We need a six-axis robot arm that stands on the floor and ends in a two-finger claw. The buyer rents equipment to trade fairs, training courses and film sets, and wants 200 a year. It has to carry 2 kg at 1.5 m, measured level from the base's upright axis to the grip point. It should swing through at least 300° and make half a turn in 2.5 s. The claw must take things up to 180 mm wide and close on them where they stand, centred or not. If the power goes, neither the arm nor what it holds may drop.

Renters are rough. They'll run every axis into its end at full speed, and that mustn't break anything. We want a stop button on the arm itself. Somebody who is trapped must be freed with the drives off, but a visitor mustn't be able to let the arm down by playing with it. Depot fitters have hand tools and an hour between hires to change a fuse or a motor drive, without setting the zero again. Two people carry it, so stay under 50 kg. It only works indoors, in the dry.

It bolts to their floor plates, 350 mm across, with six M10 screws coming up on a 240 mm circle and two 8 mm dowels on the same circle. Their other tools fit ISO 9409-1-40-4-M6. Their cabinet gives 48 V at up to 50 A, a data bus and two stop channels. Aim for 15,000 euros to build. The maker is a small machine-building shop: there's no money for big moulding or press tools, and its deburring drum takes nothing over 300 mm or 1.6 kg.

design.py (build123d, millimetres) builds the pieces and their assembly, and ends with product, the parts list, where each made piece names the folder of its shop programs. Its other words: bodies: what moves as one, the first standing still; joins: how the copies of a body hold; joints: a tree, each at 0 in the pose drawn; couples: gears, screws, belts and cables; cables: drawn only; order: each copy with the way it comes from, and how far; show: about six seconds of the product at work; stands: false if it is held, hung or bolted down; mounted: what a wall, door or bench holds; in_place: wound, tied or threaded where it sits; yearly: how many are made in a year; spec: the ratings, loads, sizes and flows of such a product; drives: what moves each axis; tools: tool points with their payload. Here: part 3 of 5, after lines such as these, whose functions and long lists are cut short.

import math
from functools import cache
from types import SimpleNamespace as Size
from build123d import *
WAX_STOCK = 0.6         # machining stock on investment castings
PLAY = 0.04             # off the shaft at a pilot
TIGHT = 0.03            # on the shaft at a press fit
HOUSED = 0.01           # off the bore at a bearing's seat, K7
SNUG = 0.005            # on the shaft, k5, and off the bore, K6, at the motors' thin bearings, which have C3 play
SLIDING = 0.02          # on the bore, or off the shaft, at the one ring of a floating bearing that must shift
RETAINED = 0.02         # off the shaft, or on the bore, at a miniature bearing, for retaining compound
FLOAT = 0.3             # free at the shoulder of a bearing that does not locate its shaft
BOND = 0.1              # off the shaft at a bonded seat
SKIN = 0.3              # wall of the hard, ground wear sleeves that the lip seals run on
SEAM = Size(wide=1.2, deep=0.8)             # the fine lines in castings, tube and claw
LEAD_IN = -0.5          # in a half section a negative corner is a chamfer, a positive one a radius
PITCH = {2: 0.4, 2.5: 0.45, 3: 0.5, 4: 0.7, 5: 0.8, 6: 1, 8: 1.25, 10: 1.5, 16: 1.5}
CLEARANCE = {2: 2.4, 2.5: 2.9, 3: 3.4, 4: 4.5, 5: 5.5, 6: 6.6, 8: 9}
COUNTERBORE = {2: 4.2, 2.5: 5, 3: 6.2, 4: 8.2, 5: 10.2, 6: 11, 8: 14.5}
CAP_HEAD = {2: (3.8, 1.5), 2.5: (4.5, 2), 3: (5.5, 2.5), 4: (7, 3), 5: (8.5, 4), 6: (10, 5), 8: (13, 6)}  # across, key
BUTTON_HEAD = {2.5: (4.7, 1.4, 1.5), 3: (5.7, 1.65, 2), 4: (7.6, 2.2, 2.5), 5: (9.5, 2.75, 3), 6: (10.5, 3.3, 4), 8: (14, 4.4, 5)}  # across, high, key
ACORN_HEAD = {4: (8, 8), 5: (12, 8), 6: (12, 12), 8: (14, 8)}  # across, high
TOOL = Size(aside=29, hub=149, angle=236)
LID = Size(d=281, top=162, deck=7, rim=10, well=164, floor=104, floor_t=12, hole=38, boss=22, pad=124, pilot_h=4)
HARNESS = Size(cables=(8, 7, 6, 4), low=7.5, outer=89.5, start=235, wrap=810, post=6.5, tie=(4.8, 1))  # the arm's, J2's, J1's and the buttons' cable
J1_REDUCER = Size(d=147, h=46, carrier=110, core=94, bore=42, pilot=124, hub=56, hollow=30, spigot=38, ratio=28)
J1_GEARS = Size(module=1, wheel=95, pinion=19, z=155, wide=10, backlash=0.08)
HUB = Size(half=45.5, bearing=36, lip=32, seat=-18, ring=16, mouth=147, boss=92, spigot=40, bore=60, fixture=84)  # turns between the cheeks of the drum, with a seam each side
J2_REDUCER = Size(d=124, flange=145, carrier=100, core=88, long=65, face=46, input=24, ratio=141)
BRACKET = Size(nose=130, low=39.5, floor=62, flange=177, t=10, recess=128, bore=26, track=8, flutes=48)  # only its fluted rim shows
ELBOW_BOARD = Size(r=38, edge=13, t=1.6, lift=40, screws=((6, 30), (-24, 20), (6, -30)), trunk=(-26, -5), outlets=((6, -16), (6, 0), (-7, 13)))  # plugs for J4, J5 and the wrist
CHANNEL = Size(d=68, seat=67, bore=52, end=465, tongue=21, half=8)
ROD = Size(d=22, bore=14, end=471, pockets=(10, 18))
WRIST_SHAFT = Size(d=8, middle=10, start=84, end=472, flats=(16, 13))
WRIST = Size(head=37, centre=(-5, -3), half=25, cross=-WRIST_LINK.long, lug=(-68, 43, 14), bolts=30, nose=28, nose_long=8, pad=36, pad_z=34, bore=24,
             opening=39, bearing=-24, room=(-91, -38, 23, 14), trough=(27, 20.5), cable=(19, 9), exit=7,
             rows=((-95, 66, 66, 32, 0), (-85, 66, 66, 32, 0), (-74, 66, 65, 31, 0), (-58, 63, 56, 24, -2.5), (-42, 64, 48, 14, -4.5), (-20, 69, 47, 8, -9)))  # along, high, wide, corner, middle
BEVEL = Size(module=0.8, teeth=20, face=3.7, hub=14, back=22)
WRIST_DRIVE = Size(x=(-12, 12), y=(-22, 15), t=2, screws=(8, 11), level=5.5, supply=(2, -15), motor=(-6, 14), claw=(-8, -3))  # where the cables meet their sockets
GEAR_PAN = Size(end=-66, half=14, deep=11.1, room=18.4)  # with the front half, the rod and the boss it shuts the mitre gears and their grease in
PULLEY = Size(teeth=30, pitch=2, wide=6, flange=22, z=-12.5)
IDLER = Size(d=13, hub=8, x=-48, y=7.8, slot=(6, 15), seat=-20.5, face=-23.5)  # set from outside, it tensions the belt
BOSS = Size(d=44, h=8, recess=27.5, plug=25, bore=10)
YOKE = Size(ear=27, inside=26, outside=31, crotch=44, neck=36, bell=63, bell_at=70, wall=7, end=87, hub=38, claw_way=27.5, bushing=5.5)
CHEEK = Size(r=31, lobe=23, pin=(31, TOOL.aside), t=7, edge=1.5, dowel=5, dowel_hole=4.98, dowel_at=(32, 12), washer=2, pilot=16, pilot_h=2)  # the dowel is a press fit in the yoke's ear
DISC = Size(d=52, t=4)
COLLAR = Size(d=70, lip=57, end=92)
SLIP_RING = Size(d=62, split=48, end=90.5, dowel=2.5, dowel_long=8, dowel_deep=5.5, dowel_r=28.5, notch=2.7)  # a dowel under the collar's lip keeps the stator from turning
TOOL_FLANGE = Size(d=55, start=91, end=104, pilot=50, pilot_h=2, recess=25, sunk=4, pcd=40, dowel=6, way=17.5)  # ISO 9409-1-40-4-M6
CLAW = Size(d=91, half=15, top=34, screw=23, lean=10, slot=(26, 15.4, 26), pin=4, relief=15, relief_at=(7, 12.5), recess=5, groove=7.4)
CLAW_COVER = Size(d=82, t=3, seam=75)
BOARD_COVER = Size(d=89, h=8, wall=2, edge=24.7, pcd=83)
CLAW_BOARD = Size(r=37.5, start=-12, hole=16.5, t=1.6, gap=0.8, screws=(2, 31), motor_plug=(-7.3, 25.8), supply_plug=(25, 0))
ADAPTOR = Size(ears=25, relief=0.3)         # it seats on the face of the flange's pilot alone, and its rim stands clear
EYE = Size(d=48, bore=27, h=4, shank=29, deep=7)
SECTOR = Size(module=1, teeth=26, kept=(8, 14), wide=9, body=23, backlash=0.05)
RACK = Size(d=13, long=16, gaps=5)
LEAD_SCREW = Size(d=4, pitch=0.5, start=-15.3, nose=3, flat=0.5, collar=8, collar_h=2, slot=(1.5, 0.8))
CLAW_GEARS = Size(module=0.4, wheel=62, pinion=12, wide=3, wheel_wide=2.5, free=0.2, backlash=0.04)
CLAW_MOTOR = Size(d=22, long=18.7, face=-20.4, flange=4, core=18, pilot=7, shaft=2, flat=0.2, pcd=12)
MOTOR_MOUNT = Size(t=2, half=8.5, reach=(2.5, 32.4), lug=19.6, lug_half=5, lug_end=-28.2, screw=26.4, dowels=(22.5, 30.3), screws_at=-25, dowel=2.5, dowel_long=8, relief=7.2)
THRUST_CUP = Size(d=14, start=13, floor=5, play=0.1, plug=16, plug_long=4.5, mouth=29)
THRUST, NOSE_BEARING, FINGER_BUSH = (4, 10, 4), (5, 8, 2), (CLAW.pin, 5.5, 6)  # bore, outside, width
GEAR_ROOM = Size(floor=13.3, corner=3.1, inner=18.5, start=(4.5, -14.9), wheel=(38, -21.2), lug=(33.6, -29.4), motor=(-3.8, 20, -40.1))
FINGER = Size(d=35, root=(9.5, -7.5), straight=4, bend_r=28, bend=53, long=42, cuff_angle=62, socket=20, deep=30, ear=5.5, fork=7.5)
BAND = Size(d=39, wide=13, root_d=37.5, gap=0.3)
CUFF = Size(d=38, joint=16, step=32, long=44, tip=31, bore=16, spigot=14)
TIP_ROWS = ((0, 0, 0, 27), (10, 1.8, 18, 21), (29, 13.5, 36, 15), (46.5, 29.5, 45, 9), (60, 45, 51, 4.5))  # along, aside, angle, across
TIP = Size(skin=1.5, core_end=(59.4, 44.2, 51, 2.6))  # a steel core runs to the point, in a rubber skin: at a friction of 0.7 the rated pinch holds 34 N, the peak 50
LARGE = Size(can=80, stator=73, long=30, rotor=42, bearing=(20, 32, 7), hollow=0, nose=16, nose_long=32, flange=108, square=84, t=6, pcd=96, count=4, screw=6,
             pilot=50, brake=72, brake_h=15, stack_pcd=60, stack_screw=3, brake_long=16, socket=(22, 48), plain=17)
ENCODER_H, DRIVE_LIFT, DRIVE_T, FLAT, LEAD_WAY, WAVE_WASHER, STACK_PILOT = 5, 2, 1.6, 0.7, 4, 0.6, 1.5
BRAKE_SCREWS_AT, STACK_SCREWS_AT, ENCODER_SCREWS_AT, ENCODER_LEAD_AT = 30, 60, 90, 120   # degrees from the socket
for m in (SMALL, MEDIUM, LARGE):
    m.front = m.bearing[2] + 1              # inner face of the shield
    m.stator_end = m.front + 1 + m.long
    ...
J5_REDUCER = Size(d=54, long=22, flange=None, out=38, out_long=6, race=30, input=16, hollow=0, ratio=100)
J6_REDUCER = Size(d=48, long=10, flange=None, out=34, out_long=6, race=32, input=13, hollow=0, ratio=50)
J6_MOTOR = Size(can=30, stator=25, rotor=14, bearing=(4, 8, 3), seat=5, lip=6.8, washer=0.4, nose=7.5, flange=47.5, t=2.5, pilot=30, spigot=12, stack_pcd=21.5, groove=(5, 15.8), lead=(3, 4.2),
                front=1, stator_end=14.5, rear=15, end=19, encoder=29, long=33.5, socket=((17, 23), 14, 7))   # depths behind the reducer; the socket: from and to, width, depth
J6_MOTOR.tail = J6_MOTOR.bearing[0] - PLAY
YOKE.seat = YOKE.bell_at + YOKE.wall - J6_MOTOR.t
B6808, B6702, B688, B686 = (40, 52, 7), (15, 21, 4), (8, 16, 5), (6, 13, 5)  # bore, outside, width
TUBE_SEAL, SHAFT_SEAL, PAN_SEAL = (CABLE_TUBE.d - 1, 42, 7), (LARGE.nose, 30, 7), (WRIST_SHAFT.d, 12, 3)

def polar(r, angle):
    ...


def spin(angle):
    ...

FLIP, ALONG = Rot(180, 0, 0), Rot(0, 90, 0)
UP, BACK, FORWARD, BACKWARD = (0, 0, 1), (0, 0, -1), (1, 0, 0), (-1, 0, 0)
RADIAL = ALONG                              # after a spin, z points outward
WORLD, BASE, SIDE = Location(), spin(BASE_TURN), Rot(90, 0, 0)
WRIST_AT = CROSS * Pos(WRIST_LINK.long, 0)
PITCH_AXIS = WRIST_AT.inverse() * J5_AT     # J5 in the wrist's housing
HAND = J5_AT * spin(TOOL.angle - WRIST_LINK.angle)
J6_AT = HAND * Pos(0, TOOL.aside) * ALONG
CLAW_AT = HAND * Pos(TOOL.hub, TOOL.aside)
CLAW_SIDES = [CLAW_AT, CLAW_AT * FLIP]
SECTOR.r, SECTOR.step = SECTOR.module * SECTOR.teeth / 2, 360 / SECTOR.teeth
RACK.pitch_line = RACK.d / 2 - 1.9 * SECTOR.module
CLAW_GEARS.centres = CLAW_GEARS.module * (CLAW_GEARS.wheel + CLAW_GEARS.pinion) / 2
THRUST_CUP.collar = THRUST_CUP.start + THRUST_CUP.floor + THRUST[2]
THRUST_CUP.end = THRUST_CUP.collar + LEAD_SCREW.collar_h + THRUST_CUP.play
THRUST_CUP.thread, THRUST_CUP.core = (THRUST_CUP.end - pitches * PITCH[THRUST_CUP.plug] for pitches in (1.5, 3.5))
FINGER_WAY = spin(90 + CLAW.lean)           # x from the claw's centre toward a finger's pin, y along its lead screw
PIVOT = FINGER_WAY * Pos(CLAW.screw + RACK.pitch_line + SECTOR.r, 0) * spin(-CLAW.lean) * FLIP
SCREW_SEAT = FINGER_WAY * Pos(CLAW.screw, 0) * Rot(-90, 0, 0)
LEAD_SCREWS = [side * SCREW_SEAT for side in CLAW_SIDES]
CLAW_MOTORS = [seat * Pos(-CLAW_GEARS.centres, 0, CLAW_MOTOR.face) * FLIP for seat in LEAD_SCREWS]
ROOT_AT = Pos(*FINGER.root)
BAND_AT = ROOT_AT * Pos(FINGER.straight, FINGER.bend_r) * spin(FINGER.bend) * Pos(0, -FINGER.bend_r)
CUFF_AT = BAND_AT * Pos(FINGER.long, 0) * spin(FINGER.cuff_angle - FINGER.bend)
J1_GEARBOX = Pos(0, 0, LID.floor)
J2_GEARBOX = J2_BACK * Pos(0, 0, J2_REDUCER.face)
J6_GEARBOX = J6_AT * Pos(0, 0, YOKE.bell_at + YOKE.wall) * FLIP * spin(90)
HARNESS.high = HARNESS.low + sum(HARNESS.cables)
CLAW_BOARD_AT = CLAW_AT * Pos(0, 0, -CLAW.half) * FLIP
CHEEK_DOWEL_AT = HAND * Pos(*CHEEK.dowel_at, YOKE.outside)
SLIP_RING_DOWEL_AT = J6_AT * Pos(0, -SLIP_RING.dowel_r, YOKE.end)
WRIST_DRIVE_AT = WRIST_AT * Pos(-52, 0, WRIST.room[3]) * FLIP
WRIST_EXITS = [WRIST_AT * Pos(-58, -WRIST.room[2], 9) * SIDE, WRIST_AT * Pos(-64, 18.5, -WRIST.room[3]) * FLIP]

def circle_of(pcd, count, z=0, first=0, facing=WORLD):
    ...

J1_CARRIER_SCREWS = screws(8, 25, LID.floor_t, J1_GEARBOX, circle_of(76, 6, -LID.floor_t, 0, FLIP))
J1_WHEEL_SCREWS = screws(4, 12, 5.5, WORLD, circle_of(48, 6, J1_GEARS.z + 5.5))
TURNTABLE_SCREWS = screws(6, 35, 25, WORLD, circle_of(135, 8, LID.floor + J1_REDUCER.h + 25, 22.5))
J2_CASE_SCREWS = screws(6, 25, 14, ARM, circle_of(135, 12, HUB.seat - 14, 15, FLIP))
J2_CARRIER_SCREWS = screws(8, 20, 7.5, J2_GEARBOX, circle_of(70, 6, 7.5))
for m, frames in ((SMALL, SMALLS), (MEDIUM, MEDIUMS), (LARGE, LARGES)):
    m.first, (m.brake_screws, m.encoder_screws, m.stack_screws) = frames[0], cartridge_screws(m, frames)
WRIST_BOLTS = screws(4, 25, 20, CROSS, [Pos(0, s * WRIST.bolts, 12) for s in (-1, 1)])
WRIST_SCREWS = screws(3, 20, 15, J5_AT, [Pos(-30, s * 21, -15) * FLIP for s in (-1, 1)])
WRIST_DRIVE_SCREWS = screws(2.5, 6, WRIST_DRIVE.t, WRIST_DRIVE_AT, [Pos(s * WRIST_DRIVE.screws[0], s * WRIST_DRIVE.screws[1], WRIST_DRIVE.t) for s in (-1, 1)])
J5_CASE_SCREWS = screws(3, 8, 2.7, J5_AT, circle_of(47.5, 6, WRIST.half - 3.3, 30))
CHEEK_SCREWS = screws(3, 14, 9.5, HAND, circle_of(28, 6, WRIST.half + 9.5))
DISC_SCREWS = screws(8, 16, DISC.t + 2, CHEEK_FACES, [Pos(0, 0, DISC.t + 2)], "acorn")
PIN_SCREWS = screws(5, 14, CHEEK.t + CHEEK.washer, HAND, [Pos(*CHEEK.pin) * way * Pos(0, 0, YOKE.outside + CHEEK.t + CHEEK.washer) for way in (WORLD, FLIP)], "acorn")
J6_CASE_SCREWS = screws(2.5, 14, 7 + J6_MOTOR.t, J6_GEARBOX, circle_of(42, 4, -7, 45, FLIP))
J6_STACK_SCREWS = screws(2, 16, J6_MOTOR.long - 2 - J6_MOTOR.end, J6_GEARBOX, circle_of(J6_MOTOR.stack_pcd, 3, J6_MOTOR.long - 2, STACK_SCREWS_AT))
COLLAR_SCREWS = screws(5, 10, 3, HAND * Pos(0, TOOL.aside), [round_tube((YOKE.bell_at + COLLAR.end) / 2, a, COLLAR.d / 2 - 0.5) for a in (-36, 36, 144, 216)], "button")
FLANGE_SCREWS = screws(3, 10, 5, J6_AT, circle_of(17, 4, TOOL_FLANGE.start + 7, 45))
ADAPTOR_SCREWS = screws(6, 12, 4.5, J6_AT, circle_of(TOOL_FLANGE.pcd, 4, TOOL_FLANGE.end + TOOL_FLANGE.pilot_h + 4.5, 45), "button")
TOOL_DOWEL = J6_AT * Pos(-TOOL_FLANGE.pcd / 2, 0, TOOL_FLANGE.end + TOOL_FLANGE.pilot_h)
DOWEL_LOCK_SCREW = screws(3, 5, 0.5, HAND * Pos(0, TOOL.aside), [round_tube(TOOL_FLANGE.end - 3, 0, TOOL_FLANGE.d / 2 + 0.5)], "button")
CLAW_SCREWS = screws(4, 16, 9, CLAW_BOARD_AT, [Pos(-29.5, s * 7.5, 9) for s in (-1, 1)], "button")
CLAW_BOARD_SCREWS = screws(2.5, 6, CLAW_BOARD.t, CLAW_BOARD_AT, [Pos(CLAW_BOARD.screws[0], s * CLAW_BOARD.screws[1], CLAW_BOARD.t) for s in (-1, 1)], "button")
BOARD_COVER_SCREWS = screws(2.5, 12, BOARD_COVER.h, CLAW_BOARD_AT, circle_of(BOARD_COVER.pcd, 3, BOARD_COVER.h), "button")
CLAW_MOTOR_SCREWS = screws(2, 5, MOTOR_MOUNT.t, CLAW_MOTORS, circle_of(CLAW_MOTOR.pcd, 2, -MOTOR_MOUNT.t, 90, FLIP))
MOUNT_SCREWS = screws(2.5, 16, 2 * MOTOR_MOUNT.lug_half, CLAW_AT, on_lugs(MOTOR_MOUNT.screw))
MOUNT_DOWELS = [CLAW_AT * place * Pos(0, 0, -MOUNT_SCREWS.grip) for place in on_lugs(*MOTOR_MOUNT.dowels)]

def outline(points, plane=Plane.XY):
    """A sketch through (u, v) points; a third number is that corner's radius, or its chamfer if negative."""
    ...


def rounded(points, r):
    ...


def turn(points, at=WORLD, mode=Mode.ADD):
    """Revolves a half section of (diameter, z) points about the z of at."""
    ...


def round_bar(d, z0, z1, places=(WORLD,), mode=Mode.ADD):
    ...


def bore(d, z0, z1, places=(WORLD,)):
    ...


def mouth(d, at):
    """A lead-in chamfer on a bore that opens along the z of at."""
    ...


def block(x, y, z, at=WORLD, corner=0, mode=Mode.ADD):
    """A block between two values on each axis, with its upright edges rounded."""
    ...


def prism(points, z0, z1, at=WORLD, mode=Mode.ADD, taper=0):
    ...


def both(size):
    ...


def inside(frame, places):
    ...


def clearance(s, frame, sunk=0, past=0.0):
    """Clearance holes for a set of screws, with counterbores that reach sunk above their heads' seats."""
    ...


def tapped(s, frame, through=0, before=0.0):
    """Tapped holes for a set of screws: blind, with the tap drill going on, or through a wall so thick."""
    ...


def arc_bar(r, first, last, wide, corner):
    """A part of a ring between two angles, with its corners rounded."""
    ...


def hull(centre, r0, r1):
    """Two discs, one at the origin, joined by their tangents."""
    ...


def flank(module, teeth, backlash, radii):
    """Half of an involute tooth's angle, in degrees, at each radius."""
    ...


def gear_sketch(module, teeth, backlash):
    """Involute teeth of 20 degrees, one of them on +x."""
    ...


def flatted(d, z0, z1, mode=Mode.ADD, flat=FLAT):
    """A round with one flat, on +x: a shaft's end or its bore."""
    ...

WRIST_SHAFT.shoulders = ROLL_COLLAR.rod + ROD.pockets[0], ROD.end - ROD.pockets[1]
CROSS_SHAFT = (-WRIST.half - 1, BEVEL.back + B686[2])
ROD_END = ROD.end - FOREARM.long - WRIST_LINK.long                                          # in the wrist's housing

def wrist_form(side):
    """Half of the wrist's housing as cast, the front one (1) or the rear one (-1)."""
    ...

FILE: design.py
@cache
def wrist_core(side):
    w, low = WRIST, -side * WAX_STOCK
    with BuildPart() as core:
        block(w.room[:2], both(w.room[2]), (low, side * w.room[3]), corner=4)
        if side > 0:
            block((w.room[0] - 5, GEAR_PAN.end + 0.5), both(GEAR_PAN.half + 0.5), (low, w.room[3]), corner=4, mode=Mode.SUBTRACT)   # the wall round the mitre gears
            round_bar(w.bore - 4, low, w.room[3], [Pos(w.cross, 0)])
            round_bar(J5_REDUCER.d - 2 * WAX_STOCK, low, w.half - J5_REDUCER.out_long - WAX_STOCK, [PITCH_AXIS])
        else:
            round_bar(J5_REDUCER.d - 4, low, -w.room[3], [PITCH_AXIS])
            block((w.cross - w.trough[0] / 2 + 1, w.trough[0] / 2), both(w.trough[0] / 2), (low, -w.trough[1] + 0.5), PITCH_AXIS, corner=w.trough[0] / 2 - 1)
    return core.part


def idler_slot(wide):
    with BuildSketch() as sketch:
        with Locations(PITCH_AXIS * Pos(IDLER.x, sum(IDLER.slot) / 2)):
            SlotCenterToCenter(IDLER.slot[1] - IDLER.slot[0], wide, rotation=90)
    return sketch.sketch


def wrist_half(side):
    w, start = WRIST, WRIST.rows[0][0]
    with BuildPart() as half:
        add(wrist_form(side))
        add(wrist_core(side), mode=Mode.SUBTRACT)
        block(both(200), both(200), (0, -side), mode=Mode.SUBTRACT)
        bore(ROD.d + BOND, start - w.nose_long, ROD_END, [ALONG])                                              # its floor sets the cone distance of the mitre gears
        for way in (WORLD, FLIP):                                                                              # the bolts pinch the channel's tongues in these seats
            block((start - 10, start + CHANNEL.tongue + 3), (CHANNEL.bore / 2, CHANNEL.d / 2 + 0.3), both(CHANNEL.half - TIGHT), way, 3.2, Mode.SUBTRACT)
        if side > 0:
            bore(J5_REDUCER.d, 0, w.half - J5_REDUCER.out_long, [PITCH_AXIS])
            bore(w.opening, 0, w.half, [PITCH_AXIS])
            bore(w.pad + 1, w.pad_z, w.pad_z + 1, [Pos(w.cross, 0)])
            bore(w.bore, 0, w.pad_z, [Pos(w.cross, 0)])
            mouth(w.bore, Pos(w.cross, 0, w.pad_z))
            clearance(J5_CASE_SCREWS, WRIST_AT, sunk=4)
            clearance(WRIST_BOLTS, WRIST_AT, sunk=w.half)
            tapped(WRIST_SCREWS, WRIST_AT)
            tapped(WRIST_DRIVE_SCREWS, WRIST_AT)
            bore(9, start, w.room[0] + 5, [Pos(0, *w.cable) * ALONG])
        else:
            bore(J5_REDUCER.d, 0, w.half - J5_REDUCER.long - J5_REDUCER.out_long - 0.3, [PITCH_AXIS])
            bore(B6702[1] + RETAINED, w.bearing, 0, [PITCH_AXIS])
            bore(B6702[1] - 3, -w.half, 0, [PITCH_AXIS])
            bore(B686[1] + SLIDING, CROSS_SHAFT[0] - FLOAT, 0, [Pos(w.cross, 0)])
            bore(B686[1] - 3, CROSS_SHAFT[0] - 1, 0, [Pos(w.cross, 0)])
            for wide, low, high in ((IDLER.d + 1.4, IDLER.seat, 0), (CLEARANCE[3], IDLER.face, IDLER.seat), (COUNTERBORE[3] + 0.2, -w.head, IDLER.face)):
                extrude(Plane.XY.offset(low) * idler_slot(wide), high - low, mode=Mode.SUBTRACT)
            clearance(WRIST_SCREWS, WRIST_AT, sunk=w.half)
            tapped(WRIST_BOLTS, WRIST_AT, through=12, before=TIGHT)
        bore(w.exit, -1, w.half, inside(WRIST_AT, [WRIST_EXITS[side < 0]]))
    return half.part


def make_wrist_front():
    return wrist_half(1)


def make_wrist_rear():
    return wrist_half(-1)


def make_gear_pan():
    p, cross = GEAR_PAN, [Pos(WRIST.cross, 0)]
    with BuildPart() as pan:
        block((ROD_END, p.end), both(p.half), (-p.deep, 0), corner=2)
        bore(p.room, -p.room / 2, 0, cross)
        bore(p.room - 0.4, ROD_END, WRIST.cross, [ALONG])
        bore(PAN_SEAL[1] + BOND, -p.deep, 0, cross)
    return pan.part


def make_boss():
    b, low, top = BOSS, BEVEL.back, WRIST.pad_z + BOSS.h
    with BuildPart() as boss:
        turn([(B686[1] - HOUSED, low, -0.3), (WRIST.bore - PLAY, low, LEAD_IN), (WRIST.bore - PLAY, WRIST.pad_z), (b.d, WRIST.pad_z), (b.d, top, 3), (b.recess, top), (b.recess, top - 2),
              (b.bore, top - 2, LEAD_IN), (b.bore, low + B686[2]), (B686[1] - HOUSED, low + B686[2])])
    return boss.part


def make_boss_plug():
    seat = WRIST.pad_z + BOSS.h - 2
    with BuildPart() as plug:
        turn([(0, seat - 9), (BOSS.bore - PLAY, seat - 9, LEAD_IN), (BOSS.bore - PLAY, seat), (BOSS.plug, seat), (BOSS.plug, seat + 4, 1.5), (0, seat + 4)])
    return plug.part


TOOL_AXIS = Pos(0, TOOL.aside) * ALONG


@cache
def yoke_form():
    y, near, far = YOKE, TOOL.aside - YOKE.neck / 2 - 1, TOOL.aside + YOKE.neck / 2 + 1
    with BuildPart() as form:
        loft([Plane.YZ.offset(x) * Pos(TOOL.aside, 0) * outline(rounded([(-high, -wide), (high, -wide), (high, wide), (-high, wide)], corner))
              for x, high, wide, corner in ((y.crotch, y.neck / 2 + 2, y.outside, 1), (y.crotch + 12, y.neck / 2 + 0.5, y.neck / 2 + 6, 12), (y.bell_at, y.neck / 2, y.neck / 2, y.neck / 2 - 1))])
        round_bar(y.bell + 2 * WAX_STOCK, y.bell_at, y.end + WAX_STOCK, [TOOL_AXIS])
        for z in ((y.inside, y.outside + WAX_STOCK), (-y.outside - WAX_STOCK, -y.inside)):
            round_bar(2 * y.ear, *z)
            prism([polar(y.ear, -50), (y.crotch, near), (y.crotch, far), polar(y.ear, 112)], *z)
    return form.part


def make_yoke():
    y, seat, m, (reach, wide, deep) = YOKE, YOKE.seat, J6_MOTOR, J6_MOTOR.socket
    with BuildPart() as yoke:
        add(yoke_form())
        for way in (WORLD, FLIP):
            block((-y.crotch, y.crotch + 1), both(100), (y.outside, y.outside + 1), way, mode=Mode.SUBTRACT)
        bore(y.hub, *both(y.outside))
        turn([(y.bell, y.bell_at - 0.5), (COLLAR.d, y.bell_at - 0.5), (COLLAR.d, y.end + 1), (0, y.end + 1), (0, y.crotch - 1), (m.can + 0.2, y.crotch - 1), (m.can + 0.2, seat, LEAD_IN), (J6_REDUCER.d, seat),
              (J6_REDUCER.d, y.end + LEAD_IN), (J6_REDUCER.d - 2 * LEAD_IN, y.end), (y.bell, y.end)], TOOL_AXIS, Mode.SUBTRACT)
        block((0, reach[1] + 0.3), both(wide / 2 + 0.3), (0, deep + 0.5), HAND.inverse() * J6_GEARBOX, 3.2, Mode.SUBTRACT)
        bore(y.bushing, y.bell_at, y.end, [TOOL_AXIS * Pos(0, y.claw_way)])
        bore(CHEEK.dowel_hole, y.inside, y.outside, [Pos(*CHEEK.dowel_at)])
        bore(SLIP_RING.dowel, -SLIP_RING.dowel_deep, 0, inside(HAND, [SLIP_RING_DOWEL_AT]))
        tapped(J6_CASE_SCREWS, HAND, through=seat - y.bell_at + 1)
        tapped(COLLAR_SCREWS, HAND, through=8)
        tapped(PIN_SCREWS, HAND, through=y.outside - y.inside)
    return yoke.part


def cheek(side):
    """The plate of a cheek, on the front (1) or the rear (-1) ear of the yoke."""
    c, y = CHEEK, YOKE
    extrude(Plane.XY.offset(side * y.outside) * hull(c.pin, c.r, c.lobe), side * c.t)
    bore(CLEARANCE[PIN_SCREWS.d], 0, side * (y.outside + c.t), [Pos(*c.pin)])


def make_front_cheek():
    end, pilot = WRIST.half - CHEEK.pilot_h, CHEEK.pilot - RETAINED
    with BuildPart() as part:
        cheek(1)
        fillet(part.faces().sort_by(Axis.Z)[-1].outer_wire().edges(), CHEEK.edge)
        turn([(0, end), (pilot, end, LEAD_IN), (pilot, WRIST.half), (YOKE.hub - PLAY, WRIST.half, LEAD_IN), (YOKE.hub - PLAY, YOKE.outside), (0, YOKE.outside)])
        bore(DISC_SCREWS.d, 0, YOKE.outside + CHEEK.t)
        bore(CHEEK.dowel + 0.02, 0, 4, inside(HAND, [CHEEK_DOWEL_AT]))                                         # the dowel takes the torque of J5 to the yoke
        clearance(CHEEK_SCREWS, HAND, sunk=CHEEK.t)
    return part.part


def make_rear_cheek():
    """Its journal slides in the bearing, so that it comes off by its screws alone when the belt is changed."""
    end, journal = -WRIST.bearing - B6702[2], B6702[0] - SLIDING
    with BuildPart() as part:
        cheek(-1)
        fillet(part.faces().sort_by(Axis.Z)[0].outer_wire().edges(), CHEEK.edge)
        turn([(0, end), (journal, end, LEAD_IN), (journal, WRIST.half + FLOAT), (journal + 1.8, WRIST.half + FLOAT), (journal + 1.8, YOKE.inside), (YOKE.hub - PLAY, YOKE.inside, LEAD_IN), (YOKE.hub - PLAY, YOKE.outside), (0, YOKE.outside)], FLIP)
        bore(DISC_SCREWS.d, 0, -YOKE.outside - CHEEK.t)
    return part.part


def make_cheek_disc():
    with BuildPart() as disc:
        turn([(CLEARANCE[DISC_SCREWS.d], 0), (DISC.d, 0), (DISC.d, DISC.t, 1.5), (CLEARANCE[DISC_SCREWS.d], DISC.t)])
    return disc.part


def j6_lead_groove(low, high):
    d, r = J6_MOTOR.groove
    bore(d, low, high, [Pos(r, 0)])


def make_j6_can():
    """Its spigot centres it in the reducer, whose screws hold both; the whole cartridge comes out toward the tool."""
    m, seat, floor, top = J6_MOTOR, J6_MOTOR.bearing[1] + SLIDING, J6_MOTOR.rear + J6_MOTOR.bearing[2] + J6_MOTOR.washer, J6_MOTOR.end + 0.8
    with BuildPart() as can:
        turn([(m.stator + 1, -m.t, -0.3), (m.pilot - PLAY, -m.t, LEAD_IN), (m.pilot - PLAY, 0), (m.flange, 0), (m.flange, m.t, -0.3), (m.can, m.t), (m.can, m.end, LEAD_IN), (m.spigot - PLAY, m.end), (m.spigot - PLAY, top, -0.3),
              (m.lip, top), (m.lip, floor), (seat, floor), (seat, m.rear, -0.3), (m.stator - 1, m.rear), (m.stator - 1, m.stator_end), (m.stator + 0.06, m.stator_end), (m.stator + 0.06, 0), (m.stator + 1, 0)])
        bore(CLEARANCE[J6_CASE_SCREWS.d], -J6_CASE_SCREWS.grip, 0, inside(J6_GEARBOX, J6_CASE_SCREWS.first))
        tapped(J6_STACK_SCREWS, J6_GEARBOX, through=m.end - m.rear)
        j6_lead_groove(m.t, m.end)
        bore(m.lead[0], m.rotor / 2, m.can, [Pos(0, 0, m.lead[1]) * RADIAL])
    return can.part


def make_j6_shield():
    m, seat, floor = J6_MOTOR, J6_MOTOR.bearing[1] - SNUG, J6_MOTOR.front - J6_MOTOR.bearing[2]
    with BuildPart() as shield:
        turn([(m.lip, -m.t), (m.stator + 1 + TIGHT, -m.t), (m.stator + 1 + TIGHT, 0, -0.3), (m.spigot, 0), (m.spigot, m.front), (seat, m.front, -0.3), (seat, floor), (m.lip, floor)])
    return shield.part


J6_MOTOR.journals = ((J6_MOTOR.front - J6_MOTOR.bearing[2], J6_MOTOR.front), (J6_MOTOR.rear, J6_MOTOR.rear + J6_MOTOR.bearing[2]))
J6_MOTOR.flats = ((-J6_MOTOR.nose, -J6_MOTOR.t), (J6_MOTOR.end + 1, J6_MOTOR.long - 2))
J6_MOTOR.collar = J6_MOTOR.stator_end - 2


def make_j6_shaft():
    m, journal, (front, rear), end = J6_MOTOR, J6_MOTOR.bearing[0] + SNUG, J6_MOTOR.journals, J6_MOTOR.flats[1][1]
    with BuildPart() as shaft:
        turn([(0, -m.nose), (m.tail, -m.nose, -0.3), (m.tail, front[0] - 0.3), (journal, front[0]), (journal, front[1]), (m.seat, front[1]), (m.seat, m.collar), (m.seat + 1, m.collar), (m.seat + 1, m.collar + 1.5),
              (m.seat, m.collar + 1.5), (m.seat, rear[0]), (journal, rear[0]), (journal, rear[1]), (m.tail, rear[1] + 0.3), (m.tail, end, -0.3), (0, end)])
        for flat in m.flats:
            block((m.tail / 2 - FLAT, m.tail), both(m.tail), flat, mode=Mode.SUBTRACT)
    return shaft.part


def make_collar():
    c, lip = COLLAR, SLIP_RING.end
    with BuildPart() as collar:
        turn([(YOKE.bell + BOND, YOKE.bell_at, LEAD_IN), (c.d, YOKE.bell_at, 1.5), (c.d, c.end, 1.5), (c.lip, c.end), (c.lip, lip), (YOKE.bell + BOND, lip)])
        clearance(COLLAR_SCREWS, J6_AT, sunk=2, past=0.5)
    return collar.part


def make_tool_flange():
    f, face = TOOL_FLANGE, TOOL_FLANGE.end + TOOL_FLANGE.pilot_h
    with BuildPart() as flange:
        turn([(J6_REDUCER.out, f.start, LEAD_IN), (f.d, f.start, LEAD_IN), (f.d, f.end), (f.pilot - PLAY, f.end), (f.pilot - PLAY, face, LEAD_IN), (f.recess, face, LEAD_IN), (f.recess, face - f.sunk), (0, face - f.sunk),
              (0, f.start + 2), (J6_REDUCER.out, f.start + 2)])
        clearance(FLANGE_SCREWS, J6_AT, sunk=f.sunk + 1)
        tapped(ADAPTOR_SCREWS, J6_AT)
        bore(f.dowel, -7, 0, inside(J6_AT, [TOOL_DOWEL]))
        tapped(DOWEL_LOCK_SCREW, J6_AT, through=7)
        bore(7, f.start, face, [Pos(f.way, 0)])
    return flange.part


# ================================================================ claw
def make_claw_adaptor():
    a, f = ADAPTOR, TOOL_FLANGE
    face, floor, end = f.end + f.pilot_h, TOOL.hub - CLAW.top, TOOL.hub - a.ears
    with BuildPart() as adaptor:
        turn([(0, face), (f.pilot, face), (f.pilot, f.end + a.relief, -0.2), (f.d - 1, f.end + a.relief), (f.d - 1, end, -1), (0, end)])
        block((-CLAW.half - CLAW_COVER.t - 0.05, CLAW.half + 0.05), both(f.d), (floor, end), mode=Mode.SUBTRACT)
        block((0, f.way + 3), both(4), (f.end, end), corner=3.2, mode=Mode.SUBTRACT)                            # cable way
        clearance(ADAPTOR_SCREWS, J6_AT, sunk=20)
        clearance(CLAW_SCREWS, J6_AT, sunk=4)
        bore(f.dowel + 0.1, 0, 6, inside(J6_AT, [TOOL_DOWEL]))
    return adaptor.part


def ring_from(start, inner, outer, corner):
    """The part of a ring that lies beyond x = start, with its outer corners rounded."""
    with BuildSketch() as sketch:
        Circle(outer)
        Circle(inner, mode=Mode.SUBTRACT)
        split(bisect_by=Plane.YZ.offset(start))
        fillet(sketch.vertices().filter_by(lambda v: abs(v.Y) > inner), corner)
    return sketch.sketch


def board_room():
    b = CLAW_BOARD
    return ring_from(BOARD_COVER.wall - BOARD_COVER.edge, b.hole - b.gap, b.r + b.gap, GEAR_ROOM.corner)


def gear_room(ledges):
    """The plan of the room for both motors and their gears; with ledges, also for the lugs of the mounts."""
    g, r = GEAR_ROOM, GEAR_ROOM.corner
    near, far, end = g.motor
    lug = [(g.lug[0], g.wheel[1], 0), (*g.lug, r), (far, g.lug[1], 0)] if ledges else [(far, g.wheel[1], 0)]
    half = [(*g.start, r), (g.wheel[0], g.start[1], r), (*g.wheel, r), *lug, (far, end, r), (near, end, r), (near, end + r + 0.5, 0)]
    half = [(*tuple((FINGER_WAY * Pos(x, y)).position)[:2], corner) for x, y, corner in half]
    return outline([(g.inner, 0), *half, *[(x, -y, corner) for x, y, corner in half[::-1]]])


def finger_reliefs(frame):
    return inside(frame, [side * PIVOT * Pos(*CLAW.relief_at) for side in CLAW_SIDES])


def make_claw_hub():
    c, b, cup = CLAW, CLAW_BOARD, THRUST_CUP
    long, wide, floor = c.slot
    rear = Plane.XY.offset(-c.half)
    with BuildPart() as hub:
        round_bar(c.d, *both(c.half))
        block((-c.d, -c.top), both(c.d), both(c.half), mode=Mode.SUBTRACT)
        bore(EYE.bore, *both(c.half))
        bore(EYE.shank, c.half - EYE.deep - 0.2, c.half)
        extrude(rear * board_room(), c.recess, mode=Mode.SUBTRACT)
        round_bar(7, -c.half, c.recess - c.half, [Pos(b.screws[0], s * b.screws[1]) for s in (-1, 1)])
        block((-c.top, -b.hole - b.gap), both(c.groove / 2), (-c.half, c.recess - c.half), mode=Mode.SUBTRACT)    # cable groove
        extrude(rear * gear_room(True), c.half + MOTOR_MOUNT.lug_half, dir=UP, mode=Mode.SUBTRACT)
        extrude(rear * gear_room(False), c.half + GEAR_ROOM.floor, dir=UP, mode=Mode.SUBTRACT)
        for side in inside(CLAW_AT, CLAW_SIDES):
            for d, start in ((RACK.d, LEAD_SCREW.start), (cup.d, cup.start), (cup.plug - PITCH[cup.plug], cup.core), (cup.plug, cup.thread), (cup.plug + 1, cup.mouth)):
                bore(d, start, c.d, [side * SCREW_SEAT])
            block(both(wide / 2), both(long / 2), (floor, c.d), side * FINGER_WAY * RADIAL, 3.2, Mode.SUBTRACT)
            bore(c.pin, *both(c.half), [side * PIVOT])
        bore(c.relief, *both(c.half), finger_reliefs(CLAW_AT))                                                 # clears the finger's root
        bore(MOTOR_MOUNT.dowel, -MOTOR_MOUNT.dowel_long / 2, 0, inside(CLAW_AT, MOUNT_DOWELS))
        for fixing in (CLAW_SCREWS, CLAW_BOARD_SCREWS, BOARD_COVER_SCREWS, MOUNT_SCREWS):
            tapped(fixing, CLAW_AT)
    return hub.part


def make_claw_cover():
    c = CLAW_COVER
    with BuildPart() as cover:
        turn([(EYE.shank, 0), (c.d, 0), (c.d, c.t, 1.5), (EYE.shank, c.t)])
        turn([(c.seam + side * SEAM.wide, c.t - deep) for side, deep in ((-1, 0), (-1, SEAM.deep), (1, SEAM.deep), (1, 0))], mode=Mode.SUBTRACT)
        block((-CLAW.d, -CLAW.top), both(CLAW.d), (0, c.t), mode=Mode.SUBTRACT)
    return cover.part


def make_board_cover():
    c = BOARD_COVER
    with BuildPart() as cover:
        turn([(EYE.bore, 0), (c.d, 0), (c.d, c.h, 0.6), (EYE.bore, c.h, 2)])
        block((-c.d, -c.edge), both(c.d), (0, c.h), mode=Mode.SUBTRACT)
        extrude(board_room(), c.h - c.wall, mode=Mode.SUBTRACT)
        bore(CLAW.relief, 0, c.h, finger_reliefs(CLAW_BOARD_AT))
        clearance(BOARD_COVER_SCREWS, CLAW_BOARD_AT)
    return cover.part


def make_claw_eye():
    e, seat, shank, low = EYE, CLAW.half + CLAW_COVER.t, EYE.shank + 0.07, CLAW.half - EYE.deep
    with BuildPart() as eye:
        turn([(e.bore, low), (shank, low, -0.3), (shank, seat), (e.d, seat), (e.d, seat + e.h, 3), (e.bore, seat + e.h, 4)])
    return eye.part


def make_claw_board():
    b = CLAW_BOARD
    with BuildPart() as board:
        extrude(ring_from(b.start, b.hole, b.r, 1), b.t)
        bore(2.7, -b.t, 0, inside(CLAW_BOARD_AT, CLAW_BOARD_SCREWS.first))
    return board.part


def make_motor_mount():
    m, face, (near, far) = MOTOR_MOUNT, CLAW_MOTOR.face, (x - CLAW.screw for x in MOTOR_MOUNT.reach)
    seat = face + m.t - NOSE_BEARING[2]
    with BuildPart() as mount:
        block((near, far), both(m.half), (face, face + m.t), corner=2)
        block((m.lug - CLAW.screw, far), both(m.lug_half), (m.lug_end, face))
        bore(CLAW_MOTOR.pilot, face, face + m.t, [Pos(-CLAW_GEARS.centres, 0)])
        bore(NOSE_BEARING[1] + RETAINED, seat, face + m.t)
        bore(m.relief, seat - 0.8, seat)
        clearance(CLAW_MOTOR_SCREWS, LEAD_SCREWS[0])
        bore(CLEARANCE[MOUNT_SCREWS.d], -MOUNT_SCREWS.grip, 0, inside(LEAD_SCREWS[0], MOUNT_SCREWS.first[:1]))
        bore(m.dowel + 0.02, 0, MOUNT_SCREWS.grip, inside(LEAD_SCREWS[0], MOUNT_DOWELS[:2]))
    return mount.part


def make_lead_screw():
    s, collar, nose = LEAD_SCREW, THRUST_CUP.collar, LEAD_SCREW.nose - PLAY
    with BuildPart() as screw:
        turn([(0, CLAW_MOTOR.face), (nose, CLAW_MOTOR.face, LEAD_IN), (nose, s.start), (s.d, s.start, -0.3), (s.d, collar), (s.collar, collar), (s.collar, collar + s.collar_h, -0.3), (0, collar + s.collar_h)])
        block((s.nose / 2 - s.flat, s.d), both(s.d), (CLAW_MOTOR.face, s.start), mode=Mode.SUBTRACT)           # slides into the wheel, which drives it
        block(both(s.slot[0] / 2), both(s.collar), (collar + s.collar_h - s.slot[1], collar + s.collar_h), mode=Mode.SUBTRACT)   # for a driver: to find the wheel's flat, or to free a grip by hand
    return screw.part


def make_thrust_cup():
    c, seat, journal = THRUST_CUP, THRUST_CUP.start + THRUST_CUP.floor, LEAD_SCREW.d + 0.05
    with BuildPart() as cup:
        turn([(journal, c.start), (c.d - PLAY, c.start, -0.1), (c.d - PLAY, c.end), (THRUST[1] + 0.1, c.end, -0.3), (THRUST[1] + 0.1, seat), (journal, seat)])
    return cup.part


@cache
def rack_blank():
    r, half = RACK, RACK.long / 2
    with BuildPart() as blank:
        turn([(LEAD_SCREW.d, -half), (r.d - PLAY, -half, -0.3), (r.d - PLAY, half, -0.3), (LEAD_SCREW.d, half)])
    return blank.part


def make_rack():
    r, m, slope = RACK, SECTOR.module, math.tan(math.radians(20))
    half_gap = [(r.pitch_line + h * m, (math.pi * m / 2 + SECTOR.backlash) / 2 + h * m * slope) for h in (-1.25, 1.25)]
    gap = outline([*half_gap, *[(x, -z) for x, z in half_gap[::-1]]], Plane.XZ)
    with BuildPart() as rack:
        add(rack_blank())
        block((r.pitch_line + m, r.d), both(r.d), both(r.long), mode=Mode.SUBTRACT)
        for k in range(r.gaps):
            extrude(Pos(0, 0, (k - r.gaps // 2) * math.pi * m) * gap, r.d, both=True, mode=Mode.SUBTRACT)
    return rack.part


def make_sector():
    s, far = SECTOR, 3 * SECTOR.r
    first, last = (s.kept[0] - 0.5) * s.step, (s.kept[1] + 0.5) * s.step
    with BuildPart() as sector:
        extrude(Plane.XY.offset(-s.wide / 2) * gear_sketch(s.module, s.teeth, s.backlash), s.wide, dir=UP)
        prism([(0, 0), polar(far, first), polar(far, last)], *both(s.wide), mode=Mode.INTERSECT)
        round_bar(s.body, *both(s.wide / 2))
        block((FINGER.root[0], far), both(far), both(s.wide), mode=Mode.SUBTRACT)                              # this flat drives the finger
        bore(FINGER_BUSH[1], *both(s.wide))
    return sector.part

@cache
def finger_form():
    f = FINGER
    with BuildPart() as form:
        round_bar(f.d, 0, f.straight, [ROOT_AT * ALONG])
        centre = (ROOT_AT * Pos(f.straight, f.bend_r)).position
        revolve(ROOT_AT * Pos(f.straight, 0) * ALONG * Face(Wire.make_circle(f.d / 2)), Axis(centre, (0, 0, 1)), f.bend)
        round_bar(f.d, 0, f.long + 5, [BAND_AT * ALONG])
        bore(2 * f.d, WAX_STOCK, f.d, [CUFF_AT * ALONG])
        prism([(-f.ear, -f.ear, f.ear - 0.1), (f.root[0], -f.ear - 4), (f.root[0], f.ear), (-f.ear, f.ear, f.ear - 0.1)], *both(f.fork))
    return form.part


def make_finger():
    f = FINGER
    with BuildPart() as finger:
        add(finger_form())
        bore(2 * f.d, 0, 1, [CUFF_AT * ALONG])
        bore(f.socket, -f.deep, 0, [CUFF_AT * ALONG])
        block((-f.d, f.root[0]), both(f.d), both(SECTOR.wide / 2 + 0.05), mode=Mode.SUBTRACT)
        bore(FINGER_BUSH[1], *both(f.fork))
    return finger.part


def band(d, wide):
    with BuildPart() as ring:
        turn([(FINGER.d + BAND.gap, 0), (d, 0, LEAD_IN), (d, wide, LEAD_IN), (FINGER.d + BAND.gap, wide)])
    return ring.part


def make_root_band():
    return band(BAND.root_d, FINGER.straight)


def make_finger_band():
    return band(BAND.d, BAND.wide)


def make_cuff():
    c, spigot = CUFF, FINGER.socket - BOND
    with BuildPart() as cuff:
        turn([(c.bore, -c.spigot), (spigot, -c.spigot, LEAD_IN), (spigot, 0), (c.d, 0, LEAD_IN), (c.d, c.joint), (c.d - 2, c.joint), (c.d - 2, c.joint + 1), (c.d, c.joint + 1), (c.d, c.step - 1), (c.d - 4, c.step - 1),
              (c.d - 4, c.step), (c.d - 1.5, c.step), (c.tip, c.long, 1), (c.bore, c.long, LEAD_IN)])
    return cuff.part


def horn(rows):
    """A curved cone through round sections, with its point rounded."""
    with BuildPart() as part:
        loft([Pos(x, y) * spin(angle) * ALONG * Face(Wire.make_circle(d / 2)) for x, y, angle, d in rows])
        fillet(part.edges().sort_by(SortBy.LENGTH)[0], 0.4 * rows[-1][3])
    return part.part


TIP.core = (*((*row[:3], row[3] - 2 * TIP.skin) for row in TIP_ROWS[:-1]), TIP.core_end)


def make_tip():
    with BuildPart() as tip:
        add(horn(TIP.core))
        turn([(0, -CUFF.spigot), (CUFF.bore - BAND.gap, -CUFF.spigot, -1), (CUFF.bore - BAND.gap, 0), (0, 0)], ALONG)
    return tip.part


@cache
def skin_form():
    return horn(TIP_ROWS)


def make_tip_skin():
    with BuildPart() as skin:
        add(skin_form())
        add(horn(TIP.core), mode=Mode.SUBTRACT)
    return skin.part


# ================================================================ bought pieces
def socket_key(across, top, deep):
    with BuildSketch(Plane.XY.offset(top)) as key:
        RegularPolygon(across / 2, 6, major_radius=False)
    extrude(key.sketch, -deep, mode=Mode.SUBTRACT)


@cache
def screw_of(d, long, head):
    shank = [(0, -long), (d, -long, -0.12 * d), (d, 0)]
    with BuildPart() as part:
        if head == "cap":
            across, key = CAP_HEAD[d]
            turn([*shank, (across, 0), (across, d, -0.08 * d), (0, d)])
            socket_key(key, d, 0.55 * d)
        elif head == "set":
            turn([*shank, (0, 0)])
            socket_key(d / 2, 0, d / 2)
        elif head == "spacer":
            turn([*shank, (0, 0)])
            with BuildSketch() as flats:
                RegularPolygon(CAP_HEAD[d][0] / 2, 6, major_radius=False)
            extrude(flats.sketch, ELBOW_BOARD.lift)
            bore(d, ELBOW_BOARD.lift - long, ELBOW_BOARD.lift)
        elif head == "button":
            across, high, key = BUTTON_HEAD[d]
            turn([*shank, (across, 0), (across, high, 0.85 * high), (0, high)])
            socket_key(key, high, 0.6 * high)
        else:
            across, high = ACORN_HEAD[d]
            dome = 0.8 * across
            turn([*shank, (dome, 0), (dome, high, 0.47 * dome), (0, high)])
            with BuildSketch() as flats:
                RegularPolygon(across / 2, 6)
            extrude(flats.sketch, 0.35 * high)
    return part.part


def fitted(s):
    return [place * screw_of(s.d, s.long, s.head) for place in s.places]


def ring(d, hole, z0, z1):
    with BuildPart() as part:
        turn([(hole, z0), (d, z0), (d, z1), (hole, z1)])
    return part.part


def dowel(d, long):
    with BuildPart() as pin:
        turn([(0, 0), (d, 0, -0.4), (d, long, -0.4), (0, long)])
    return pin.part


def ball_track(b, d):
    """The balls and their groove, as points of a half section that rises."""
    half = (b[1] - b[0]) / 10
    return [(d, b[2] / 2 - half), (d + 2 * half, b[2] / 2), (d, b[2] / 2 + half)]


def inner_ring(b):
    split = b[0] + 0.32 * (b[1] - b[0])
    with BuildPart() as part:
        turn([(b[0], 0), (split, 0), *ball_track(b, split), (split, b[2]), (b[0], b[2])])
    return part.part


def outer_ring(b):
    split, face = b[0] + 0.32 * (b[1] - b[0]) + 0.1, b[1] - min(3, (b[1] - b[0]) / 2)
    with BuildPart() as part:
        turn([(b[1], 0), (face, 0), (face, 0.3), (split, 0.3), *ball_track(b, split), (split, b[2] - 0.3), (face, b[2] - 0.3), (face, b[2]), (b[1], b[2])])
    return part.part


def snap_ring(s):
    with BuildPart() as part:
        round_bar(s.groove, -s.t, 0)
        bore(s.groove - 2 * s.wide, -s.t, 0)
        block((-s.groove, 0), both(s.gap / 2), (-s.t, 0), mode=Mode.SUBTRACT)
    return part.part


def lip_seal(size):
    shaft, d, wide = size
    with BuildPart() as seal:
        turn([(shaft + 1.5, wide), (d, wide), (d, 0, -0.4), (d - 2.5, 0), (d - 2.5, wide - 1.2), (shaft + 3.5, wide - 1.2), (shaft + 3, 1), (shaft + 1, 1), (shaft, 2)])
    return seal.part


def stator(m):
    low, high, hole = m.front + 1, m.stator_end, m.rotor + 1
    with BuildPart() as part:
        turn([(hole + 2, low, 1), (m.stator - 2, low, 1), (m.stator - 2, low + 3), (m.stator, low + 3), (m.stator, high), (hole + 2, high, 1), (hole + 2, high - 3), (hole, high - 3), (hole, low + 3), (hole + 2, low + 3)])
    return part.part


def rotor(m):
    with BuildPart() as part:
        round_bar(m.rotor, m.front + 3, m.stator_end - 2)
        bore(m.bearing[0] + 2.04, m.front, m.stator_end)
        bore(1.5, m.front, m.stator_end, circle_of(m.rotor, 10))
    return part.part


def buffer(stop):
    wide, high, _ = stop.buffer
    with BuildPart() as part:
        extrude(arc_bar(stop.r, 0, stop.bar, wide, 2.5), high, dir=UP)
    return part.part


def harness_tie():
    """Round a post and the four cables on its face."""
    h, (wide, t), side = HARNESS, HARNESS.tie, Rot(90, 0, 0)
    with BuildPart() as part:
        for grow, mode in ((t, Mode.ADD), (0, Mode.SUBTRACT)):
            back, low, high, thick, thin = -h.post - 0.2 - grow, h.low - grow, h.high + grow, h.cables[0] + grow, h.cables[-1] + grow
            prism([(back, low, grow), (thick, low, 3 + grow), (thick, (low + high) / 2, 9), (thin, high, 1.5 + grow), (back, high, grow)], *both(wide / 2), side, mode)
    return part.part


def brake(m):
    hub, disc, top, recess = m.tail + 5, m.stack_pcd - 5, m.encoder, m.end + STACK_PILOT + 0.2
    with BuildPart() as part:
        turn([(hub, recess), (m.spigot, recess), (m.spigot, m.end), (m.brake, m.end), (m.brake, m.end + 4), (m.brake - 1, m.end + 4), (m.brake - 1, m.end + 5), (m.brake, m.end + 5), (m.brake, top),
              (m.brake - 2, top), (m.brake - 2, top - 1), (hub, top - 1), (hub, m.end + 5.1), (disc, m.end + 5.1), (disc, m.end + 2.9), (hub, m.end + 2.9)])
        bore(LEAD_WAY, m.end, top, [Pos(m.lead, 0)])
        clearance(m.brake_screws, m.first, sunk=m.brake_h)
        tapped(m.encoder_screws, m.first)
        tapped(m.stack_screws, m.first)
    return part.part


def brake_disc(m):
    """Its hub stands on the shaft's shoulder, and the encoder's ring on the hub."""
    with BuildPart() as part:
        round_bar(m.tail + 4, m.end, m.encoder + 0.5)
        round_bar(m.stack_pcd - 6, m.end + 3, m.end + 5)
        flatted(m.tail + 0.04, m.end, m.drive, Mode.SUBTRACT)
    return part.part


def encoder(m):
    low, pilot = m.encoder - 1, m.brake - 2 - PLAY
    with BuildPart() as part:
        turn([(m.tail + 10, low), (pilot, low, -0.3), (pilot, m.encoder + 0.1), (m.brake, m.encoder + 0.1), (m.brake, m.drive), (m.tail + 2, m.drive), (m.tail + 2, m.drive - 1.2), (m.tail + 10, m.drive - 1.2)])
        bore(LEAD_WAY, low, m.drive, [Pos(m.lead, 0)])
        bore(2.5, low, m.drive, [Pos(*polar(m.lead, ENCODER_LEAD_AT))])
        clearance(m.encoder_screws, m.first, sunk=ENCODER_H)
        clearance(m.stack_screws, m.first)
    return part.part


def encoder_ring(m):
    with BuildPart() as part:
        round_bar(m.tail + 9, m.encoder + 0.5, m.drive - 1.6)
        flatted(m.tail + 0.04, m.encoder, m.drive, Mode.SUBTRACT)
    return part.part


def drive(m, sockets=None):
    low, r = m.drive + DRIVE_LIFT, m.brake / 2
    top, posts, sockets = low + DRIVE_T, circle_of(m.stack_pcd, 3, first=STACK_SCREWS_AT), sockets or Size(wide=m.socket[0], angles=(0,))
    with BuildPart() as part:
        round_bar(m.brake, low, top)
        round_bar(m.stack_screw + 3, m.drive, low, posts)
        for bridge_at in circle_of(m.stack_pcd - 3, 3):
            for side in (-1, 1):
                block(both(2.5), (side * 1, side * 6), (top, top + 1.2), bridge_at)        # power transistors
        round_bar(5, top, top + 3, circle_of(m.stack_pcd - 17, 3, first=60))               # capacitors
        for way in map(spin, sockets.angles):                                              # keyed bus sockets
            block((m.can / 2 + 0.3, m.socket[1]), both(sockets.wide / 2), (m.drive - 12, m.drive + 0.5), way, corner=1)
            block((r - 2, m.can / 2 + 0.8), both(3), (m.drive + 0.2, low + 0.5), way)
        bore(CLEARANCE[m.stack_screw], m.drive, top, posts)
        if m.hollow:
            bore(m.hollow + 2, low, top)
    return part.part


def wave_washer(m):
    low = m.rear + m.bearing[2]
    return ring(m.bearing[1] - 0.2, m.bearing[1] - 3, low, low + WAVE_WASHER)


def race(d, middle):
    """A bearing's V track, as points of a half section that rises."""
    return [(d, middle - 2), (d + 4, middle), (d, middle + 2)]


def wave_case(r, m, frame, through=None, threaded=()):
    core, floor = r.race, -0.4 * r.long
    outside = [(r.flange[0], z) if k in (1, 2) else (r.d - PLAY, z) for k, z in enumerate(r.flange[i] for i in (1, 1, 2, 2))] if r.flange else []
    face = [(m.pilot, 0), (m.pilot, -2.5), (r.input + 0.1, -2.5)] if m else [(r.input + 0.1, 0)]
    with BuildPart() as part:
        turn([(r.d - PLAY, -r.long), *outside, (r.d - PLAY, 0), *face, (r.input + 0.1, floor), (core + 0.1, floor), *race(core + 0.1, -0.7 * r.long)[::-1], (core + 0.1, -r.long)])
        if through:
            clearance(through, frame, sunk=0 if r.flange else 4)
        for s in threaded:
            tapped(s, frame)
    return part.part


def wave_output(r, frame, fixing, pilot=0):
    core, floor, face = r.race, -0.4 * r.long - 0.05, -r.long - r.out_long
    with BuildPart() as part:
        turn([(r.hollow, face), (r.out - PLAY, face, LEAD_IN), (r.out - PLAY, -r.long - 0.05), (core, -r.long - 0.05), *race(core, -0.7 * r.long), (core, floor), (r.input + 0.1, floor),
              (r.input + 0.1, -0.8 * r.long - 0.05), (r.hollow, -0.8 * r.long - 0.05)])
        if pilot:
            bore(pilot, face, face + CHEEK.pilot_h + 0.5)
        tapped(fixing, frame)
    return part.part


def wave_input(r, nose, deep, top=-3):
    with BuildPart() as part:
        round_bar(r.input, -0.8 * r.long, top)
        if nose:
            flatted(nose + 0.02, -deep - 0.5, top, Mode.SUBTRACT)
        else:
            flatted(WRIST_SHAFT.d, top, top - PULLEY.z + PULLEY.wide - 2)
        if r.hollow:
            bore(r.hollow, -r.long, top)
    return part.part


def j1_carrier():
    r = J1_REDUCER
    with BuildPart() as part:
        turn([(r.bore, 0), (r.carrier - PLAY, 0, -0.8), (r.carrier - PLAY, 6), (r.core, 6), *race(r.core, 12), *race(r.core, 28), (r.core, 34), (r.bore, 34)])
        tapped(J1_CARRIER_SCREWS, J1_GEARBOX)
    return part.part


def j1_case():
    r = J1_REDUCER
    with BuildPart() as part:
        turn([(r.core + 0.1, 6.05), *race(r.core + 0.1, 12), *race(r.core + 0.1, 28), (r.core + 0.1, 34.05), (r.bore, 34.05), (r.bore, 39.95), (r.hub + 0.1, 39.95), (r.hub + 0.1, r.h + 3),
              (r.pilot - PLAY, r.h + 3), (r.pilot - PLAY, r.h), (r.d, r.h), (r.d, r.h - 18), (r.pilot, r.h - 18), (r.pilot, 6.05)])
        tapped(TURNTABLE_SCREWS, J1_GEARBOX)
    return part.part


def j1_input():
    r, seat = J1_REDUCER, J1_GEARS.z - LID.floor
    with BuildPart() as part:
        turn([(r.hollow, 8), (r.bore - 0.1, 8), (r.bore - 0.1, 40), (r.hub, 40), (r.hub, seat), (r.spigot - PLAY, seat), (r.spigot - PLAY, seat + 4, LEAD_IN), (r.hollow, seat + 4)])
        tapped(J1_WHEEL_SCREWS, J1_GEARBOX)
    return part.part


def j2_carrier():
    r = J2_REDUCER
    with BuildPart() as part:
        turn([(r.input + 0.1, -56), (r.core, -56), *race(r.core, -48), *race(r.core, -18), (r.core, -10), (r.carrier - PLAY, -10), (r.carrier - PLAY, 0, LEAD_IN), (r.input + 0.1, 0)])
        tapped(J2_CARRIER_SCREWS, J2_GEARBOX)
    return part.part


def j2_case():
    r, seat, d = J2_REDUCER, -HUB.seat - J2_REDUCER.face, J2_REDUCER.d - PLAY
    with BuildPart() as part:
        turn([(0, -r.long), (r.carrier, -r.long), (r.carrier, -60), (d, -60, -1), (d, seat), (r.flange, seat), (r.flange, seat + J2_CASE_SCREWS.grip), (d, seat + J2_CASE_SCREWS.grip), (d, -10.05), (r.core + 0.1, -10.05),
              *race(r.core + 0.1, -18)[::-1], *race(r.core + 0.1, -48)[::-1], (r.core + 0.1, -56.05), (r.input + 0.1, -56.05), (r.input + 0.1, -61.05), (0, -61.05)])
        clearance(J2_CASE_SCREWS, J2_GEARBOX)
    return part.part


def j2_input():
    with BuildPart() as part:
        round_bar(J2_REDUCER.input, -61, -2)
        flatted(LARGE.nose + 0.02, BRACKET.floor - J2_REDUCER.face - LARGE.nose_long - 0.5, 0, Mode.SUBTRACT)
    return part.part


def j6_stator():
    m, hole, turns = J6_MOTOR, J6_MOTOR.rotor + 0.6, J6_MOTOR.lead[1]
    with BuildPart() as part:
        turn([(hole, 0.2, 1), (m.stator - 2, 0.2, 1), (m.stator - 2, turns), (m.stator, turns), (m.stator, m.stator_end), (hole, m.stator_end, 1)])
    return part.part


def j6_socket():
    reach, wide, deep = J6_MOTOR.socket
    with BuildPart() as part:
        block(reach, both(wide / 2), (J6_MOTOR.t, deep), corner=2.9)
    return part.part


def j6_brake():
    m, low, disc = J6_MOTOR, J6_MOTOR.end, J6_MOTOR.stack_pcd - 3.4
    with BuildPart() as part:
        turn([(8, low + 1), (m.spigot, low + 1), (m.spigot, low), (m.can, low), (m.can, m.encoder), (m.can - 3, m.encoder), (m.can - 3, m.encoder - 0.5), (8, m.encoder - 0.5), (8, low + 3.6), (disc, low + 3.6), (disc, low + 1.9), (8, low + 1.9)])
        clearance(J6_STACK_SCREWS, J6_GEARBOX)
        j6_lead_groove(low, m.encoder)
    return part.part


def j6_brake_disc():
    """Its hub stands on the end of the shaft's flat, and the encoder's on it."""
    m, low = J6_MOTOR, J6_MOTOR.flats[1][0]
    with BuildPart() as part:
        round_bar(7, low, m.encoder)
        round_bar(m.stack_pcd - 4, m.end + 2, m.end + 3.5)
        flatted(m.tail + 0.04, low, m.encoder, Mode.SUBTRACT)
    return part.part


def j6_encoder():
    m, low, pilot = J6_MOTOR, J6_MOTOR.encoder - 0.5, J6_MOTOR.can - 3 - PLAY
    with BuildPart() as part:
        turn([(13, low), (pilot, low), (pilot, m.encoder + 0.1), (m.can, m.encoder + 0.1), (m.can, m.long, LEAD_IN), (0, m.long), (0, m.long - 1.2), (13, m.long - 1.2)])
        clearance(J6_STACK_SCREWS, J6_GEARBOX, sunk=2)
        j6_lead_groove(low, m.long - 1.2)
    return part.part


def j6_encoder_hub():
    m = J6_MOTOR
    with BuildPart() as part:
        round_bar(12, m.encoder, m.flats[1][1])
        flatted(m.tail + 0.04, m.encoder, m.long, Mode.SUBTRACT)
    return part.part


def pan_seal():
    shaft, d, wide = PAN_SEAL
    with BuildPart() as seal:
        turn([(shaft + 1, 0), (d, 0), (d, wide), (shaft + 1, wide), (shaft, wide - 1.2)])
    return seal.part


def wear_sleeve(d, z0, z1):
    return ring(d, d - 2 * SKIN, z0, z1)


def wrist_drive():
    """It has a keyed socket each for the cable from the elbow, the motor's and the claw's."""
    w, top = WRIST_DRIVE, WRIST_DRIVE.level + 3
    with BuildPart() as part:
        block(w.x, w.y, (0, w.t), corner=2)
        block((-2, 11), (-7, 6), (w.t, top))
        for (x, y), way, wide in ((w.supply, 180, 14), (w.motor, 90, 12), (w.claw, -90, 8)):
            block((-7, 0), both(wide / 2), (w.t, top), Pos(x, y) * spin(way))
        clearance(WRIST_DRIVE_SCREWS, WRIST_DRIVE_AT)
    return part.part


def claw_motor():
    m, core_end = CLAW_MOTOR, CLAW_MOTOR.long - 3.7
    with BuildPart() as part:
        turn([(m.shaft + 0.06, -1.5), (m.pilot - PLAY, -1.5), (m.pilot - PLAY, 0), (m.d, 0), (m.d, m.flange), (m.core, m.flange), (m.core, core_end), (m.shaft + 0.06, core_end)])
        tapped(CLAW_MOTOR_SCREWS, CLAW_MOTORS[0])
    return part.part


def claw_rotor():
    m, nose, core_end = CLAW_MOTOR, CLAW_MOTOR.face - LEAD_SCREW.start, CLAW_MOTOR.long - 3.65
    with BuildPart() as part:
        turn([(0, nose), (m.shaft, nose, -0.2), (m.shaft, core_end), (m.core + 0.4, core_end), (m.core + 0.4, m.flange + 0.3), (m.d, m.flange + 0.3), (m.d, m.long, -1), (0, m.long)])
        block((m.shaft / 2 - m.flat, m.shaft), both(m.shaft), (nose, nose + CLAW_GEARS.wide), mode=Mode.SUBTRACT)
    return part.part


def claw_wheel():
    """Its hub runs in the mount's bearing, so it stays in mesh while the lead screw is out."""
    g, s, end, hub = CLAW_GEARS, LEAD_SCREW, CLAW_MOTOR.face, NOSE_BEARING[0] - RETAINED
    top, shoulder = s.start - g.free, end + NOSE_BEARING[2]
    with BuildPart() as part:
        extrude(Plane.XY.offset(top) * gear_sketch(g.module, g.wheel, g.backlash), g.wheel_wide, dir=BACK)
        turn([(0, end), (hub, end, -0.2), (hub, shoulder), (hub + 1, shoulder), (hub + 1, top), (0, top)])
        flatted(s.nose + 0.04, end, top, Mode.SUBTRACT, s.flat)
        mouth(s.nose + 0.04, Pos(0, 0, top))
    return part.part


def claw_pinion():
    g, nose = CLAW_GEARS, CLAW_MOTOR.face - LEAD_SCREW.start
    with BuildPart() as part:
        extrude(Plane.XY.offset(nose) * spin(180 / g.pinion) * gear_sketch(g.module, g.pinion, g.backlash), g.wide, dir=UP)
        flatted(CLAW_MOTOR.shaft + RETAINED, nose, nose + g.wide, Mode.SUBTRACT, CLAW_MOTOR.flat)
    return part.part


def screw_plug():
    c = THRUST_CUP
    with BuildPart() as part:
        turn([(0, 0), (c.plug, 0, LEAD_IN), (c.plug, c.plug_long, LEAD_IN), (0, c.plug_long)])
        socket_key(6, c.plug_long, 2.5)
    return part.part


def mitre_gear():
    """Its cone's apex is the origin, and its hub lies along +z."""
    b, r, c = BEVEL, BEVEL.module * BEVEL.teeth / 2, math.sqrt(0.5)
    small, heights = 1 - b.face * c / r, (-1.5, -0.7, 0, 0.5, 1)
    radii = [r / c + h * b.module for h in heights]
    halves = [radius * math.radians(a) for radius, a in zip(radii, flank(b.module, b.teeth / c, 0.15, radii))]
    side = [(r + h * b.module * c, t, r - h * b.module * c) for h, t in zip(heights, halves)]
    back = Wire.make_polygon([*side, *[(x, -t, z) for x, t, z in side[::-1]]])
    tooth = Solid.make_loft([Wire.make_polygon([Vector(v) * small for v in (*side, *[(x, -t, z) for x, t, z in side[::-1]])]), back])
    heel = (2 * (r - 1.25 * b.module * c) + 0.1, r + 1.25 * b.module * c + 0.1)
    with BuildPart() as gear:
        turn([(0, heel[1] * small - 0.2), (heel[0] * small - 0.4, heel[1] * small - 0.2), heel, (b.hub, heel[1] + 2), (b.hub, b.back - 0.5), (9.6, b.back - 0.5), (9.6, b.back), (0, b.back)])
        with PolarLocations(0, b.teeth):
            add(tooth)
        flatted(WRIST_SHAFT.d + 0.04, 0, b.back - 1.5, Mode.SUBTRACT)
        bore(WRIST_SHAFT.d + 0.04, b.back - 1.5, b.back)
    return gear.part


PULLEY.d = PULLEY.teeth * PULLEY.pitch / math.pi - 0.5


def pulley():
    p = PULLEY
    with BuildPart() as part:
        round_bar(p.d, -p.wide - 0.2, 0.2)
        bore(1.2, -p.wide - 0.2, 0.2, circle_of(p.d - 0.3, p.teeth))
        round_bar(12, 0.2, 1)
        round_bar(p.flange, -p.wide - 1, -p.wide - 0.2)
        flatted(WRIST_SHAFT.d + 0.04, -p.wide - 1, 1, Mode.SUBTRACT)
    return part.part


def belt_loop(r, idler_r):
    """One side of the belt: round both pulleys, and past the idler on its upper run."""
    idler, centres = Vector(IDLER.x, IDLER.y), (Vector(WRIST.cross, 0), Vector(0, 0))
    ways = [Vector(*polar(1, math.degrees(math.atan2(d.Y, d.X) + side * math.acos((r + idler_r) / d.length)))) for d, side in zip((idler - c for c in centres), (1, -1))]
    tops, lows, touches = [c + w * r for c, w in zip(centres, ways)], [c - Vector(0, r) for c in centres], [idler - w * idler_r for w in ways]
    return Face(Wire([Edge.make_three_point_arc(tops[0], centres[0] - Vector(r, 0), lows[0]), Edge.make_line(*lows), Edge.make_three_point_arc(lows[1], centres[1] + Vector(r, 0), tops[1]),
                      Edge.make_line(tops[1], touches[1]), Edge.make_three_point_arc(touches[1], idler - Vector(0, idler_r), touches[0]), Edge.make_line(touches[0], tops[0])]))
